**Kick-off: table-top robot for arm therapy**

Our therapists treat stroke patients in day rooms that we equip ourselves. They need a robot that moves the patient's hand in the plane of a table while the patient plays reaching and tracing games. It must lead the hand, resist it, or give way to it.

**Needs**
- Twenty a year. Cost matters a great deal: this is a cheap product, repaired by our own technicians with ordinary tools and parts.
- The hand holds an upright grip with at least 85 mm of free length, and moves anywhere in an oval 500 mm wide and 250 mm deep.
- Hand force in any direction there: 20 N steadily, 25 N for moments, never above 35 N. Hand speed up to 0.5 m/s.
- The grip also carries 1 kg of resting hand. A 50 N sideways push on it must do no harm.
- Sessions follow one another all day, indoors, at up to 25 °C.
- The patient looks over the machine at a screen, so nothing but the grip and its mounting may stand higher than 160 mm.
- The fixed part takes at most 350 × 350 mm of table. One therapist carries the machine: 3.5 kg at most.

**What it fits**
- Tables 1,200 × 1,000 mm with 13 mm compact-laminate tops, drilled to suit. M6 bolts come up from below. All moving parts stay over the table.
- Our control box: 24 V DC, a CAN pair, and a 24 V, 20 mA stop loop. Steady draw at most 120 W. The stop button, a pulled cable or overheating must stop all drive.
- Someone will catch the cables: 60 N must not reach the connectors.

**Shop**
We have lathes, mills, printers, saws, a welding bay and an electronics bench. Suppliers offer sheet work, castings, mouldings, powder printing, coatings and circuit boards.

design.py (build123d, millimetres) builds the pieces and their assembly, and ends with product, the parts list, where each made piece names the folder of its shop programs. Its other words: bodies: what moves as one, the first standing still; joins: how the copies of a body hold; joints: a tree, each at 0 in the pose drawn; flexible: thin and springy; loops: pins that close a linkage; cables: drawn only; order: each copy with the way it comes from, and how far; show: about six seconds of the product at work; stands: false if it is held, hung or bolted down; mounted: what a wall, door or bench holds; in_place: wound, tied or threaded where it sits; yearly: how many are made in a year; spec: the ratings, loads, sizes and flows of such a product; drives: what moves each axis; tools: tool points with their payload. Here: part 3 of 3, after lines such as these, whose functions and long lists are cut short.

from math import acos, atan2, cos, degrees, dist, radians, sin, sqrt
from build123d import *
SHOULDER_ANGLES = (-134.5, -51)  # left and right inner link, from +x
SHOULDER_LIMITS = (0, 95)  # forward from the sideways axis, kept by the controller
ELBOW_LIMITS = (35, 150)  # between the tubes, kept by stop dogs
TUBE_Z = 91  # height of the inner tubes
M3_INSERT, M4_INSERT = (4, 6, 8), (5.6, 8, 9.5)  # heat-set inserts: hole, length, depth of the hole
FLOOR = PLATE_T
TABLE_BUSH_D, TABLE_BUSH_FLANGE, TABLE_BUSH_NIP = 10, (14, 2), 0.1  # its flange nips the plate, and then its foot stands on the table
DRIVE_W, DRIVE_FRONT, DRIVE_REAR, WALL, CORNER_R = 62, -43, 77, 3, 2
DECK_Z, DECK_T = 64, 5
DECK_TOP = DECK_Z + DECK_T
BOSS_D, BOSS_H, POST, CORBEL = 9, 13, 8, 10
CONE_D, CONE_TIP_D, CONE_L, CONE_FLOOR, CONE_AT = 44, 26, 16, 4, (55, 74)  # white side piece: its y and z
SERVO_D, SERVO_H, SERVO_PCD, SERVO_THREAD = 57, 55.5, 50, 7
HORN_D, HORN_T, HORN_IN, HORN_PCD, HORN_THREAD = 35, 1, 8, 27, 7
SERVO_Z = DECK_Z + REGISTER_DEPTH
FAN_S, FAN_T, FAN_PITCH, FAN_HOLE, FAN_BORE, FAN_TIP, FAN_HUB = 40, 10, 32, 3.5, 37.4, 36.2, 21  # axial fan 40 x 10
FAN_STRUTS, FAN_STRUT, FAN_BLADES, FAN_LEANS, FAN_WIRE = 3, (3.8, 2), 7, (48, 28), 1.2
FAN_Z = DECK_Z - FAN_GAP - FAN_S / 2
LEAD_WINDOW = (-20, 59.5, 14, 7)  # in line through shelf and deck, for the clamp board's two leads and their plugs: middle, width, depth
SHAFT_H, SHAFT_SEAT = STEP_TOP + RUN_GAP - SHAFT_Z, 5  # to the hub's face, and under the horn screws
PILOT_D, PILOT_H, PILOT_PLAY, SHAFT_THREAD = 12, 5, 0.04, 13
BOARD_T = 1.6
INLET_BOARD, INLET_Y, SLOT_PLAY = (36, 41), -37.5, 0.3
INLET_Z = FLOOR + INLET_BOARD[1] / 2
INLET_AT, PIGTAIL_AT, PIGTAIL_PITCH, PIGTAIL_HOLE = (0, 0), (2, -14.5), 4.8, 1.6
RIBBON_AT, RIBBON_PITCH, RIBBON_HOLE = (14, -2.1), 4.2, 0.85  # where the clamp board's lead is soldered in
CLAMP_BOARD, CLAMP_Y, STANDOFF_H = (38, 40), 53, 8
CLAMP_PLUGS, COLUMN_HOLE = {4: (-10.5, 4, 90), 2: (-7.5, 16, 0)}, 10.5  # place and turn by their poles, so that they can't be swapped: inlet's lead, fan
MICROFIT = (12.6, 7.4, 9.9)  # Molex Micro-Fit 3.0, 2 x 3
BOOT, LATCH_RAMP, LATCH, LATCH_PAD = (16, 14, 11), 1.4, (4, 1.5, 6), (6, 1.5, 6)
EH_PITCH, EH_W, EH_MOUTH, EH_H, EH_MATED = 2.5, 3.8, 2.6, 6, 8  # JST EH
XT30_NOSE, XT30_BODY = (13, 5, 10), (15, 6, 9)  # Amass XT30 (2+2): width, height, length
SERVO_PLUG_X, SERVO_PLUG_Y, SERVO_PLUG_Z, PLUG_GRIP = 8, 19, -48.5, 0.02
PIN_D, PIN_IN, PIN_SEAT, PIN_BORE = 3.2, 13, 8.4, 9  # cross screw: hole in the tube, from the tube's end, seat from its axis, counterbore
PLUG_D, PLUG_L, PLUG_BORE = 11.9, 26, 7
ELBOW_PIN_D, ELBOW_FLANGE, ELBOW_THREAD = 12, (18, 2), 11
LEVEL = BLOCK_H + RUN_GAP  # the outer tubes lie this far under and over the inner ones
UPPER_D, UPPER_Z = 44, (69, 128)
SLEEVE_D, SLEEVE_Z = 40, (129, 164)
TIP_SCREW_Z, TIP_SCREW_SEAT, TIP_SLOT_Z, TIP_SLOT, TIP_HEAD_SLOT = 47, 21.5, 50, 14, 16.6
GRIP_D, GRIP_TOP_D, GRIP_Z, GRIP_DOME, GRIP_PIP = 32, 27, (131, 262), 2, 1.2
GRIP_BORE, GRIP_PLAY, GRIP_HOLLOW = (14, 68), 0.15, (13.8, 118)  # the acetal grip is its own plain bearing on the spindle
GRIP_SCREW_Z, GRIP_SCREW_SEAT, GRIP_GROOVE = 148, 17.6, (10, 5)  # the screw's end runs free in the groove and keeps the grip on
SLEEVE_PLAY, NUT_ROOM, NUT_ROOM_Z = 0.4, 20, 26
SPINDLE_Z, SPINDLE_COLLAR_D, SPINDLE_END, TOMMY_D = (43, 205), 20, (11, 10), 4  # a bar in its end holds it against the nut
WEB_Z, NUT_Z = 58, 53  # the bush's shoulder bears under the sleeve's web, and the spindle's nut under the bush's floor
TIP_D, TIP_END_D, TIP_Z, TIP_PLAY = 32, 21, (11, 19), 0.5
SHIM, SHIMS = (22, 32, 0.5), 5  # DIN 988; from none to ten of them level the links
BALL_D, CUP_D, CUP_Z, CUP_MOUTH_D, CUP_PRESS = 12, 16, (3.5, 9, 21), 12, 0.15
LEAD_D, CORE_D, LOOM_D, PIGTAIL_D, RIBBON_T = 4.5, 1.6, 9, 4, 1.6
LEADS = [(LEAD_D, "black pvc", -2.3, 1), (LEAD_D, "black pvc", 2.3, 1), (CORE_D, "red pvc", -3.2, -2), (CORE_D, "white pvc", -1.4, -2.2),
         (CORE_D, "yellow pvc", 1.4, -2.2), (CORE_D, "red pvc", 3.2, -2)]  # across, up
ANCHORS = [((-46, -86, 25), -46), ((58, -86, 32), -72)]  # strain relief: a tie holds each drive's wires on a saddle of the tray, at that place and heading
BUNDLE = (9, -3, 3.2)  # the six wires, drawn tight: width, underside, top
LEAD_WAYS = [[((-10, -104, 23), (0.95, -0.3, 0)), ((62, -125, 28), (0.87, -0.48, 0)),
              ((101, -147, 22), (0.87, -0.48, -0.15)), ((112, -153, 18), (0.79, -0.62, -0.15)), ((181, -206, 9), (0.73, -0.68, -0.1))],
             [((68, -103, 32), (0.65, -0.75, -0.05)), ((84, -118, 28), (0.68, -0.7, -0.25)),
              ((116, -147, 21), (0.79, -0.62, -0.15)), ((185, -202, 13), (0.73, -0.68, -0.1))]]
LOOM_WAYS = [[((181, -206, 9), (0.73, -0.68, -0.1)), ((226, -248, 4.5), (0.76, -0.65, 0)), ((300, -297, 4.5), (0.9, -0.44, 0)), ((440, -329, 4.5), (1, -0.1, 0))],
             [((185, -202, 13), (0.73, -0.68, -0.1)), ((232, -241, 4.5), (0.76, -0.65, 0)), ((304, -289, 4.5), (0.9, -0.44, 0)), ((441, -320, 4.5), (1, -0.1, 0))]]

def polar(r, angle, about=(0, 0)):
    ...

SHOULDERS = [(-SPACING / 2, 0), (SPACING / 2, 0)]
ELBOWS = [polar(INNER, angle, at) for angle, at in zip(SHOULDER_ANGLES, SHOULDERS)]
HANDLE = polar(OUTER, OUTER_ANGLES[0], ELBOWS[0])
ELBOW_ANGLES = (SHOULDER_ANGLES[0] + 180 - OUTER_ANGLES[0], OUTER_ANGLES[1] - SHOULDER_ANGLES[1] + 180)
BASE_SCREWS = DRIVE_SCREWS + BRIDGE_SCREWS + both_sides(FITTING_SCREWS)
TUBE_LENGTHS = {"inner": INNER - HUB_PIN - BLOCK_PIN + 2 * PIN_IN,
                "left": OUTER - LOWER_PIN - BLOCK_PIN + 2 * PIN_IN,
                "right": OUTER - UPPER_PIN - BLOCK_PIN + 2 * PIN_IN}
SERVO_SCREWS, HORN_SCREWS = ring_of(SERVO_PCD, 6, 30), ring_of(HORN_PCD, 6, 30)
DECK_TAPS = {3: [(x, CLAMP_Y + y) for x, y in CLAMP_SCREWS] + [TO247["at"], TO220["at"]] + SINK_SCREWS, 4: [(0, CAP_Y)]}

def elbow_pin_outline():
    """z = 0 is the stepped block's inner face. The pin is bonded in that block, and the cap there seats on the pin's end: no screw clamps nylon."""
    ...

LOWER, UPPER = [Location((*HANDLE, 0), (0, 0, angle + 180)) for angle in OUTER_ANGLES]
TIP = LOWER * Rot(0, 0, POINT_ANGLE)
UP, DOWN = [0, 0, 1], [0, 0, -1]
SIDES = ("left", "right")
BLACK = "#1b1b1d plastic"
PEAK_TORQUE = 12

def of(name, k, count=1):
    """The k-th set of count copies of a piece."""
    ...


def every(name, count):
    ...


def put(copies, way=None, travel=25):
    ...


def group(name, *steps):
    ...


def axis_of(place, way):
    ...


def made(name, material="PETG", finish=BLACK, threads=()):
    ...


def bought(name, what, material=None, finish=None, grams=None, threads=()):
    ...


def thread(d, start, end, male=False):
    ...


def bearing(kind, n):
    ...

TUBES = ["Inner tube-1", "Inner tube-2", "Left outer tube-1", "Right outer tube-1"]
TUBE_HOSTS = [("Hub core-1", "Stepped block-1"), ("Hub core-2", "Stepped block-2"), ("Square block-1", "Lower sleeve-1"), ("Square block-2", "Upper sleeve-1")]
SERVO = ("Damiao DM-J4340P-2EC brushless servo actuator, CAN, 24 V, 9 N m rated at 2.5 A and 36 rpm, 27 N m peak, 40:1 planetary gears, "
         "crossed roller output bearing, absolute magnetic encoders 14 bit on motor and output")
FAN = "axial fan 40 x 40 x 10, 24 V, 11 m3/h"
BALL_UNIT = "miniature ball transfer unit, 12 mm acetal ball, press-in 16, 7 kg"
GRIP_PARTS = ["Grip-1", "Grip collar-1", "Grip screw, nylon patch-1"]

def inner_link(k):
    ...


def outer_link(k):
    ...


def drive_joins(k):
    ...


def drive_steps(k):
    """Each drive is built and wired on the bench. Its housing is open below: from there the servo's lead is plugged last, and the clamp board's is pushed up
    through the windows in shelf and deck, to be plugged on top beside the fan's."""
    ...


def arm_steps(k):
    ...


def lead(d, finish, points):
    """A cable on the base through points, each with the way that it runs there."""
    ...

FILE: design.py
def inside_leads(k):
    """The inlet board's two leads, which run under the servo: the pigtail to one of its sockets, the flat one up to the clamp board. And the fan's two wires."""
    y, z, plugs = SERVO_PLUG_Y + XT30_NOSE[2] + XT30_BODY[2], SERVO_Z + SERVO_PLUG_Z, DECK_TOP + STANDOFF_H + BOARD_T + EH_MATED
    pigtail = [((-PIGTAIL_AT[0], INLET_Y + BOARD_T, INLET_Z + PIGTAIL_AT[1]), (0, 0.3, -0.95)), ((-3, -23, 4), (-0.1, 1, -0.1)), ((-13, 25, 4), (-0.1, 1, 0)),
               ((-15, 47, 6), (0, 1, 0.2)), ((-3, 60, 12), (1, 0, 0.3)), ((SERVO_PLUG_X, 47, z), (0, -1, 0)), ((SERVO_PLUG_X, y, z), (0, -1, 0))]
    (x1, y1, _), (x2, y2, _), window = *CLAMP_PLUGS.values(), LEAD_WINDOW[1]
    clamp = [((-RIBBON_AT[0], INLET_Y + BOARD_T, INLET_Z + RIBBON_AT[1]), (0, 1, 0)), ((-13, -29.5, 24), (0.2, 0, -1)), ((-10, -30, 12), (0, 0.1, -1)), ((-12, -21, 4), (-0.3, 1, 0)),
             ((-20, 20, 4), (0, 1, 0)), ((-20, 48, 5), (0, 1, 0.1)), ((-20, window, 18), UP), ((-21, window, DECK_Z), UP), ((-21, window, plugs), UP),
             (((x1 - 21) / 2, window - 1, plugs + 6), (1, -0.2, 0)), ((x1, CLAMP_Y + y1, plugs), DOWN)]
    behind_boss = CONE_AT[0] + BOSS_D / 2 + FAN_WIRE  # the fan's wires rise side by side behind the rear block's side boss
    fan = [[((-FAN_S / 2, DRIVE_REAR - WALL - FAN_WIRE / 2, FAN_Z + side * FAN_WIRE / 2), (-1, 0, 0)), ((-25, 68, 46 + side), (0, -0.8, 0.6)),
            *[((-25 - side * FAN_WIRE / 2, behind_boss, height), UP) for height in (58, DECK_TOP)], ((-25, window + 2 + side, plugs), UP), ((-15, 63 + side, plugs + 10), (0.95, 0.3, 0)),
            ((x2 + side * EH_PITCH / 2, CLAMP_Y + y2, plugs), DOWN)] for side in (-1, 1)]
    paths = [(PIGTAIL_D, "black pvc", pigtail), (RIBBON_T, "black pvc", clamp), (FAN_WIRE, "red pvc", fan[0]), (FAN_WIRE, "black pvc", fan[1])]
    return [lead(d, finish, [((SHOULDERS[k][0] + x, y, z), way) for (x, y, z), way in path]) for d, finish, path in paths]


def outside_leads(k):
    """The six wires of one drive, from its plug over its saddle to the second tie: 24 V and 0 V in black, the CAN pair in red and white, the stop loop in yellow and red."""
    plug = ((SHOULDERS[k][0], INLET_Y - MICROFIT[2] - BOOT[2], INLET_Z + INLET_AT[1]), (0, -1, 0))
    at, heading = ANCHORS[k]
    path = [plug, (at, (*polar(1, heading), 0)), *LEAD_WAYS[k]]
    leads = []
    for d, finish, across, rise in LEADS:
        points = []
        for (x, y, z), (u, v, w) in path:
            flat = sqrt(u * u + v * v)
            points.append(((x - v / flat * across, y + u / flat * across, z + rise), (u, v, w)))
        leads.append(lead(d, finish, points))
    return leads


product = {
    "name": "RoboRehab 2D planar five-bar rehabilitation robot",
    "yearly": 20,
    "pieces": {
        **made("Base plate", "ABS"), **made("Tray"), **made("Bridge"), **made("Left side fitting"), **made("Right side fitting"),
        **made("Left frame", finish="#c41e2a plastic"), **made("Right frame", finish="#c41e2a plastic"),
        # What bears on the warm deck is ASA, which lasts at 80 C
        **made("Drive housing", "ASA"), **made("Left stop block", "ASA"), **made("Right stop block", "ASA"), **made("Rear block", "ASA"),
        **made("Round cap", "ABS"), **made("Heat sink", "aluminium 6063-T6", "aluminium"),
        **made("Deck", "aluminium 6061-T6", "#151517 anodised", [thread(d, (x, y, DECK_TOP), (x, y, DECK_Z)) for d, points in DECK_TAPS.items() for x, y in points]),
        **made("Side piece", finish="white plastic"), **made("Toothed hub", finish="#1482eb plastic"), **made("Grip collar"),
        **made("Stepped block", "PA12"), **made("Square block", "PA12"), **made("Lower sleeve", "PA12"), **made("Upper sleeve", "PA12"),
        **made("Grip", "acetal (POM)", threads=[thread(4, *[(d / 2, 0, GRIP_SCREW_Z - GRIP_Z[0]) for d in (GRIP_D, GRIP_BORE[0])])]),
        **made("Tip", "acetal (POM)", "white plastic", [thread(3, (TIP_D / 2, 0, TIP_SCREW_Z), (NUT_ROOM / 2, 0, TIP_SCREW_Z))]),
        **made("Shoulder shaft", "aluminium 7075-T6", "aluminium", [thread(5, (0, 0, SHAFT_H + PILOT_H), (0, 0, SHAFT_H + PILOT_H - SHAFT_THREAD))]),
        **made("Tube plug", "aluminium 6061-T6", "aluminium", [thread(3, (side * PLUG_D / 2, 0, PIN_IN), (side * PLUG_BORE / 2, 0, PIN_IN)) for side in (-1, 1)]),
        **{key: entry for name in ("Hub core", "Pivot spacer", "Handle spacer", "Spindle bush") for key, entry in made(name, "aluminium 6061-T6", "aluminium").items()},

        **made("Elbow pin", "aluminium 7075-T6", "aluminium",
               [thread(5, (0, 0, z), (0, 0, z + way * ELBOW_THREAD)) for z, way in ((elbow_pin_outline()[0][1], 1), (elbow_pin_outline()[-1][1], -1))]),
        **made("Pivot cap", "aluminium 6061-T6", "#151517 anodised"),
        **made("Table bush", "aluminium 6061-T6", "#151517 anodised", [thread(6, (0, 0, TABLE_BUSH_NIP), (0, 0, FLOOR + TABLE_BUSH_FLANGE[1]))]),
        **made("Spindle", "aluminium 7075-T6", "#55565a anodised", [thread(8, (0, 0, SPINDLE_Z[0]), (0, 0, NUT_Z), True)]),
        **made("Inlet board", "FR4", "#8c1420 plastic"), **made("Clamp board", "FR4", "#8c1420 plastic"),
        **{name: entry for which, copy in zip(TUBE_LENGTHS, TUBES[1:]) for name, entry in bought(
            copy[:-2], f"roll-wrapped carbon fibre tube 14 x 12, supplied cut to {TUBE_LENGTHS[which]} and cross-drilled", "carbon fibre", "#222224 plastic",
            round(0.063 * TUBE_LENGTHS[which])).items()},
        **bought("Servo case", SERVO, "aluminium", "#151517 anodised", 350, [thread(3, (x, y, 0), (x, y, -SERVO_THREAD)) for x, y in SERVO_SCREWS]),
        **bought("Servo horn", SERVO, "aluminium", "aluminium", 25, [thread(3, (x, y, HORN_T), (x, y, HORN_T - HORN_THREAD)) for x, y in HORN_SCREWS]),
        **bought("Pivot bearing inner ring", "BEARING 688"), **bought("Pivot bearing outer ring", "BEARING 688"),
        **bought("Handle bearing inner ring", "BEARING 6800"), **bought("Handle bearing outer ring", "BEARING 6800"),
        **bought("Ball unit cup", BALL_UNIT, "acetal (POM)", "#8d8a84 plastic", 5),
        **bought("Ball unit ball", BALL_UNIT, "acetal (POM)", "#8d8a84 plastic", 1.3),
        **{f"{use} screw": {"bought": "ISO7380 M3x10", "finish": "blackened steel"} for use in ("Deck", "Block", "Side", "Resistor")},
        **{f"{use} insert": {"bought": "INSERT M3x6"} for use in ("Deck", "Block", "Side")},
        **{f"{use} insert": {"bought": "knurled heat-set insert M4 x 8, 6.3 over the knurl, for a 5.6 hole", "material": "brass", "finish": "brass", "grams": 0.9,
                             "threads": [thread(4, (0, 0, 0), (0, 0, -M4_INSERT[1]))]} for use in ("Base", "Plate")},
        **{f"{use} dowel": {"bought": "ISO2338 4x10"} for use in ("Foot", "Deck", "Horn", "Hub")},
        **bought("Base screw", "ISO7380 M4x16"), **bought("Fitting screw", "ISO4762 M4x40", finish="stainless steel"),
        **bought("Cap screw", "ISO4762 M4x55", finish="stainless steel"), **bought("Cap washer", "ISO7089 M4", finish="stainless steel"),
        **bought("Board screw", "ISO7380 M3x14", finish="stainless steel"), **bought("Sink screw", "ISO7380 M3x8", finish="blackened steel"),
        **bought("Switch screw", "ISO7380 M3x6", finish="blackened steel"), **bought("Resistor washer", "ISO7089 M3"),
        **bought("Fan screw", "TAPPING 4.2x13", finish="blackened steel"),
        **bought("Servo screw, nylon patch", "ISO7380 M3x8", finish="blackened steel"), **bought("Horn screw, thread lock", "ISO4762 M3x10"),
        **bought("Hub screw, nylon patch", "ISO4762 M5x16", finish="blackened steel"), **bought("Grip screw, nylon patch", "ISO7380 M4x12", finish="blackened steel"),
        **bought("Tube screw", "ISO7380 M3x14", finish="stainless steel"), **bought("Hub washer", "ISO7089 M5"),
        **bought("Pivot screw, thread lock", "ISO4762 M5x12", finish="stainless steel"), **bought("Tip screw", "ISO4762 M3x12", finish="stainless steel"),
        **bought("Spindle nut, thread lock", "ISO4032 M8"), **bought("Spindle washer", "ISO7089 M8"),
        **bought("Tip shim", "shim ring 22 x 32 x 0.5, steel, DIN 988", "steel strip, cold rolled", "steel", 1.7),
        **bought("Board spacer", "round spacer M3 x 8, bore 3.2, outside 6, nylon", "pa6", "natural white nylon", 0.18),
        **bought("Brake resistor", "thick-film power resistor 15 ohm, 100 W on a heat sink, TO-247 with an insulated back", "copper", BLACK, 3.5),
        **bought("Thermal switch", "Sensata Airpax 67L065 bimetal thermostat, opens at 65 C, 0.5 A at 48 V, TO-220", "copper", BLACK, 2),
        **bought("Fan frame", FAN, "pbt, glass-filled", "black plastic", 9.9), **bought("Fan rotor", FAN, "pbt, glass-filled, on a steel ring magnet", "dark grey plastic", 6.8),
        **bought("Inlet socket", "Molex Micro-Fit 3.0 header 43045-0612, 6 poles, 8.5 A", "pa6", BLACK, 1.3),
        **bought("Inlet plug", "Molex Micro-Fit 3.0 overmoulded cable plug, 6 poles, 8.5 A", "pvc", BLACK, 5),
        **bought("Servo plug", "Amass XT30 (2+2) cable plug, 2 power poles of 15 A and 2 signal poles", "pa6", BLACK, 2),
        **bought("Clamp socket", "JST B4B-EH-A header, 4 poles, 3 A", "pa6", "white plastic", 0.4),
        **bought("Clamp plug", "JST EHR-4 cable plug, 4 poles, 3 A", "pa6", "white plastic", 0.4),
        **bought("Fan socket", "JST B2B-EH-A header, 2 poles", "pa6", "white plastic", 0.2),
        **bought("Fan plug", "JST EHR-2 cable plug, 2 poles", "pa6", "white plastic", 0.2),
        **bought("Cable sleeve", "moulded cable joint sleeve 38 x 15 x 12", "pvc", BLACK, 4),
        **{f"{use} tie": {"bought": "cable tie 3.6 x 140, nylon, 180 N", "material": "pa66", "finish": BLACK, "grams": 0.71, "flexible": True} for use in ("Cable", "Anchor")},
    },
    "bodies": {"base": ["Base plate-1"], **{f"{side} inner link": inner_link(k) for k, side in enumerate(SIDES)},
               **{f"{side} outer link": outer_link(k) for k, side in enumerate(SIDES)}, "grip": GRIP_PARTS, "ball": ["Ball unit ball-1"],
               **{f"{side} fan rotor": of("Fan rotor", k) for k, side in enumerate(SIDES)}},
    "stands": False, "mounted": ["Base plate-1", *every("Table bush", 4)],
    "joins": [*drive_joins(0), *drive_joins(1), *[[copy, "Bridge-1", "press"] for copy in of("Base insert", 2, 4)],  # these inserts too are melted in
              *[[copy, "Base plate-1", "press"] for copy in every("Plate insert", 2) + every("Foot dowel", 4)],
              *[[copy, "Base plate-1", "glue"] for copy in every("Table bush", 4)], ["Spindle bush-1", "Lower sleeve-1", "glue"],
              *[[copy, tube, "glue"] for t, tube in enumerate(TUBES) for copy in (*of("Tube plug", t, 2), *TUBE_HOSTS[t])],
              *[[copy, "Upper sleeve-1", "press"] for copy in every("Handle bearing outer ring", 2)],
              ["Ball unit cup-1", "Tip-1", "press"], *[[copy, "Tray-1", "tie"] for copy in every("Anchor tie", 2)]],
    "joints": [
        {"name": "left shoulder", "type": "hinge", "on": "base", "moves": "left inner link", "at": [*SHOULDERS[0], TUBE_Z], "axis": UP,
         "range": [limit - 180 - SHOULDER_ANGLES[0] for limit in SHOULDER_LIMITS]},
        {"name": "right shoulder", "type": "hinge", "on": "base", "moves": "right inner link", "at": [*SHOULDERS[1], TUBE_Z], "axis": UP,
         "range": [-limit - SHOULDER_ANGLES[1] for limit in SHOULDER_LIMITS[::-1]]},
        {"name": "left elbow", "type": "hinge", "on": "left inner link", "moves": "left outer link", "at": [*ELBOWS[0], TUBE_Z - LEVEL], "axis": UP,
         "range": [ELBOW_ANGLES[0] - limit for limit in ELBOW_LIMITS[::-1]]},
        {"name": "right elbow", "type": "hinge", "on": "right inner link", "moves": "right outer link", "at": [*ELBOWS[1], TUBE_Z + LEVEL], "axis": UP,
         "range": [limit - ELBOW_ANGLES[1] for limit in ELBOW_LIMITS]},
        {"name": "grip swivel", "type": "hinge", "on": "left outer link", "moves": "grip", "at": [*HANDLE, GRIP_SCREW_Z], "axis": UP},
        *[{"name": f"{side} fan", "type": "hinge", "on": "base", "moves": f"{side} fan rotor", "at": [at[0], DRIVE_REAR - WALL, FAN_Z], "axis": [0, -1, 0]}
          for side, at in zip(SIDES, SHOULDERS)],
        {"name": "tip ball", "type": "hinge", "on": "left outer link", "moves": "ball", "at": [*HANDLE, BALL_D / 2], "axis": [1, 0, 0]}],  # it rolls every way
    "loops": [{"between": ["left outer link", "right outer link"], "at": [*HANDLE, sum(UPPER_Z) / 2], "axis": UP}],
    "drives": [{"joint": f"{side} shoulder", "by": of("Servo case", k) + of("Servo horn", k), "rated": 9, "peak": PEAK_TORQUE, "speed": 180, "brake": False}
               for k, side in enumerate(SIDES)],
    "tools": [{"on": "Grip-1", "at": [*HANDLE, (SLEEVE_Z[1] + GRIP_Z[1]) / 2], "payload_kg": 1}],  # a hand resting on the grip
    # Supply: one rail of 24 V, 6.5 A from the control box, which also holds the USB to CAN adapter and the relay that the stop button drops.
    # Each drive: 24 V and 0 V (1 mm2 each), the CAN pair and the stop loop > Micro-Fit socket, 8.5 A > inlet board (3.15 A fuse, reverse-polarity transistor, surge diodes, termination)
    # The stop loop (24 V, 20 mA) runs through the stop button and both drives' plugs, flat leads and thermal switches to the relay's coil, and the controller reads it:
    #   a hot deck or a pulled plug stops both drives together. The resistor is never cut off from its servo.
    # Beyond the second tie the six wires of each drive run on in one jacket to the control box
    "cables": [*inside_leads(0), *inside_leads(1), *outside_leads(0), *outside_leads(1), *[lead(LOOM_D, "black pvc", way) for way in LOOM_WAYS]],
    "order": [
        *drive_steps(0), *drive_steps(1),
        group("bridge", put("Bridge-1"), put(of("Base insert", 2, 4), DOWN)),
        group("lower sleeve", put("Lower sleeve-1"), put("Spindle bush-1", DOWN, 35)),
        group("upper sleeve", put("Upper sleeve-1"), put(bearing("Handle", 2), UP), put("Handle spacer-1", DOWN, 60), put(bearing("Handle", 1), DOWN)),
        group("tip", put("Tip-1"), put(["Ball unit cup-1", "Ball unit ball-1"], DOWN)),
        group("grip", put("Grip-1"), put("Grip collar-1", DOWN, 40)),
        *arm_steps(0), *arm_steps(1),
        group("linkage", put("@arm 1"), put("@arm 2", UP), put("Spindle-1", UP, 95), put("Spindle washer-1", DOWN), put("Spindle nut, thread lock-1", DOWN),
              put("@grip", UP, 85), put("Grip screw, nylon patch-1", axis_of(LOWER, (1, 0, 0))),
              *[put(shim, DOWN) for shim in every("Tip shim", SHIMS)[::-1]], put("@tip", DOWN), put("Tip screw-1", axis_of(TIP, (1, 0, 0)))),
        put("Base plate-1"), put(every("Plate insert", 2) + every("Foot dowel", 4) + every("Table bush", 4), UP), put("Tray-1", [0, -1, 0], 35),
        put("@drive 1", UP), put("@drive 2", UP), put("@bridge", UP), put(["Left frame-1", "Right frame-1"], UP), put("@fitting 1", UP, 45), put("@fitting 2", UP, 45),
        put(every("Base screw", len(BASE_SCREWS)), DOWN), put(every("Fitting screw", 2), UP, 50),
        put("@rear block 1", UP, 45), put("@rear block 2", UP, 45), put(every("Round cap", 2), UP), put(every("Cap washer", 2), UP), put(every("Cap screw", 2), UP, 60),
        put("@linkage", UP, 30), put(every("Hub screw, nylon patch", 2), UP), {"put": every("Inlet plug", 2), "path": [[0, -15, 0], [0, 0, 40]]},
        {"put": ["Cable sleeve-1"], "in_place": "threaded"}, {"put": every("Anchor tie", 2) + every("Cable tie", 2), "in_place": "tied"}],
    "show": [
        {"move": {"left shoulder": 22, "right shoulder": -18}, "seconds": 1.2},
        {"move": {"left shoulder": 40, "right shoulder": 30}, "seconds": 1.4},
        {"move": {"left shoulder": -18, "right shoulder": 20}, "seconds": 1.4},
        {"move": {"left shoulder": -32, "right shoulder": -35}, "seconds": 1.4},
        {"move": {"left shoulder": 0, "right shoulder": 0}, "seconds": 1.2}],
    "spec": {"grams": 2500, "volts": 24, "watts": 120,
             "mates": [[copy, "M6"] for copy in every("Table bush", 4)],
             "loads": [*[{"on": "Grip-1", "newtons": 50, "way": way, "at": [*HANDLE, (SLEEVE_Z[1] + GRIP_Z[1]) / 2]} for way in ([1, 0, 0], [0, 1, 0])],
                       {"on": "Tray-1", "newtons": 60, "way": [1, 0, 0], "at": [*ANCHORS[1][0][:2], ANCHORS[1][0][2] + BUNDLE[1]]},
                       *[{"joint": f"{side} shoulder", "newton_metres": PEAK_TORQUE} for side in SIDES]]},
}
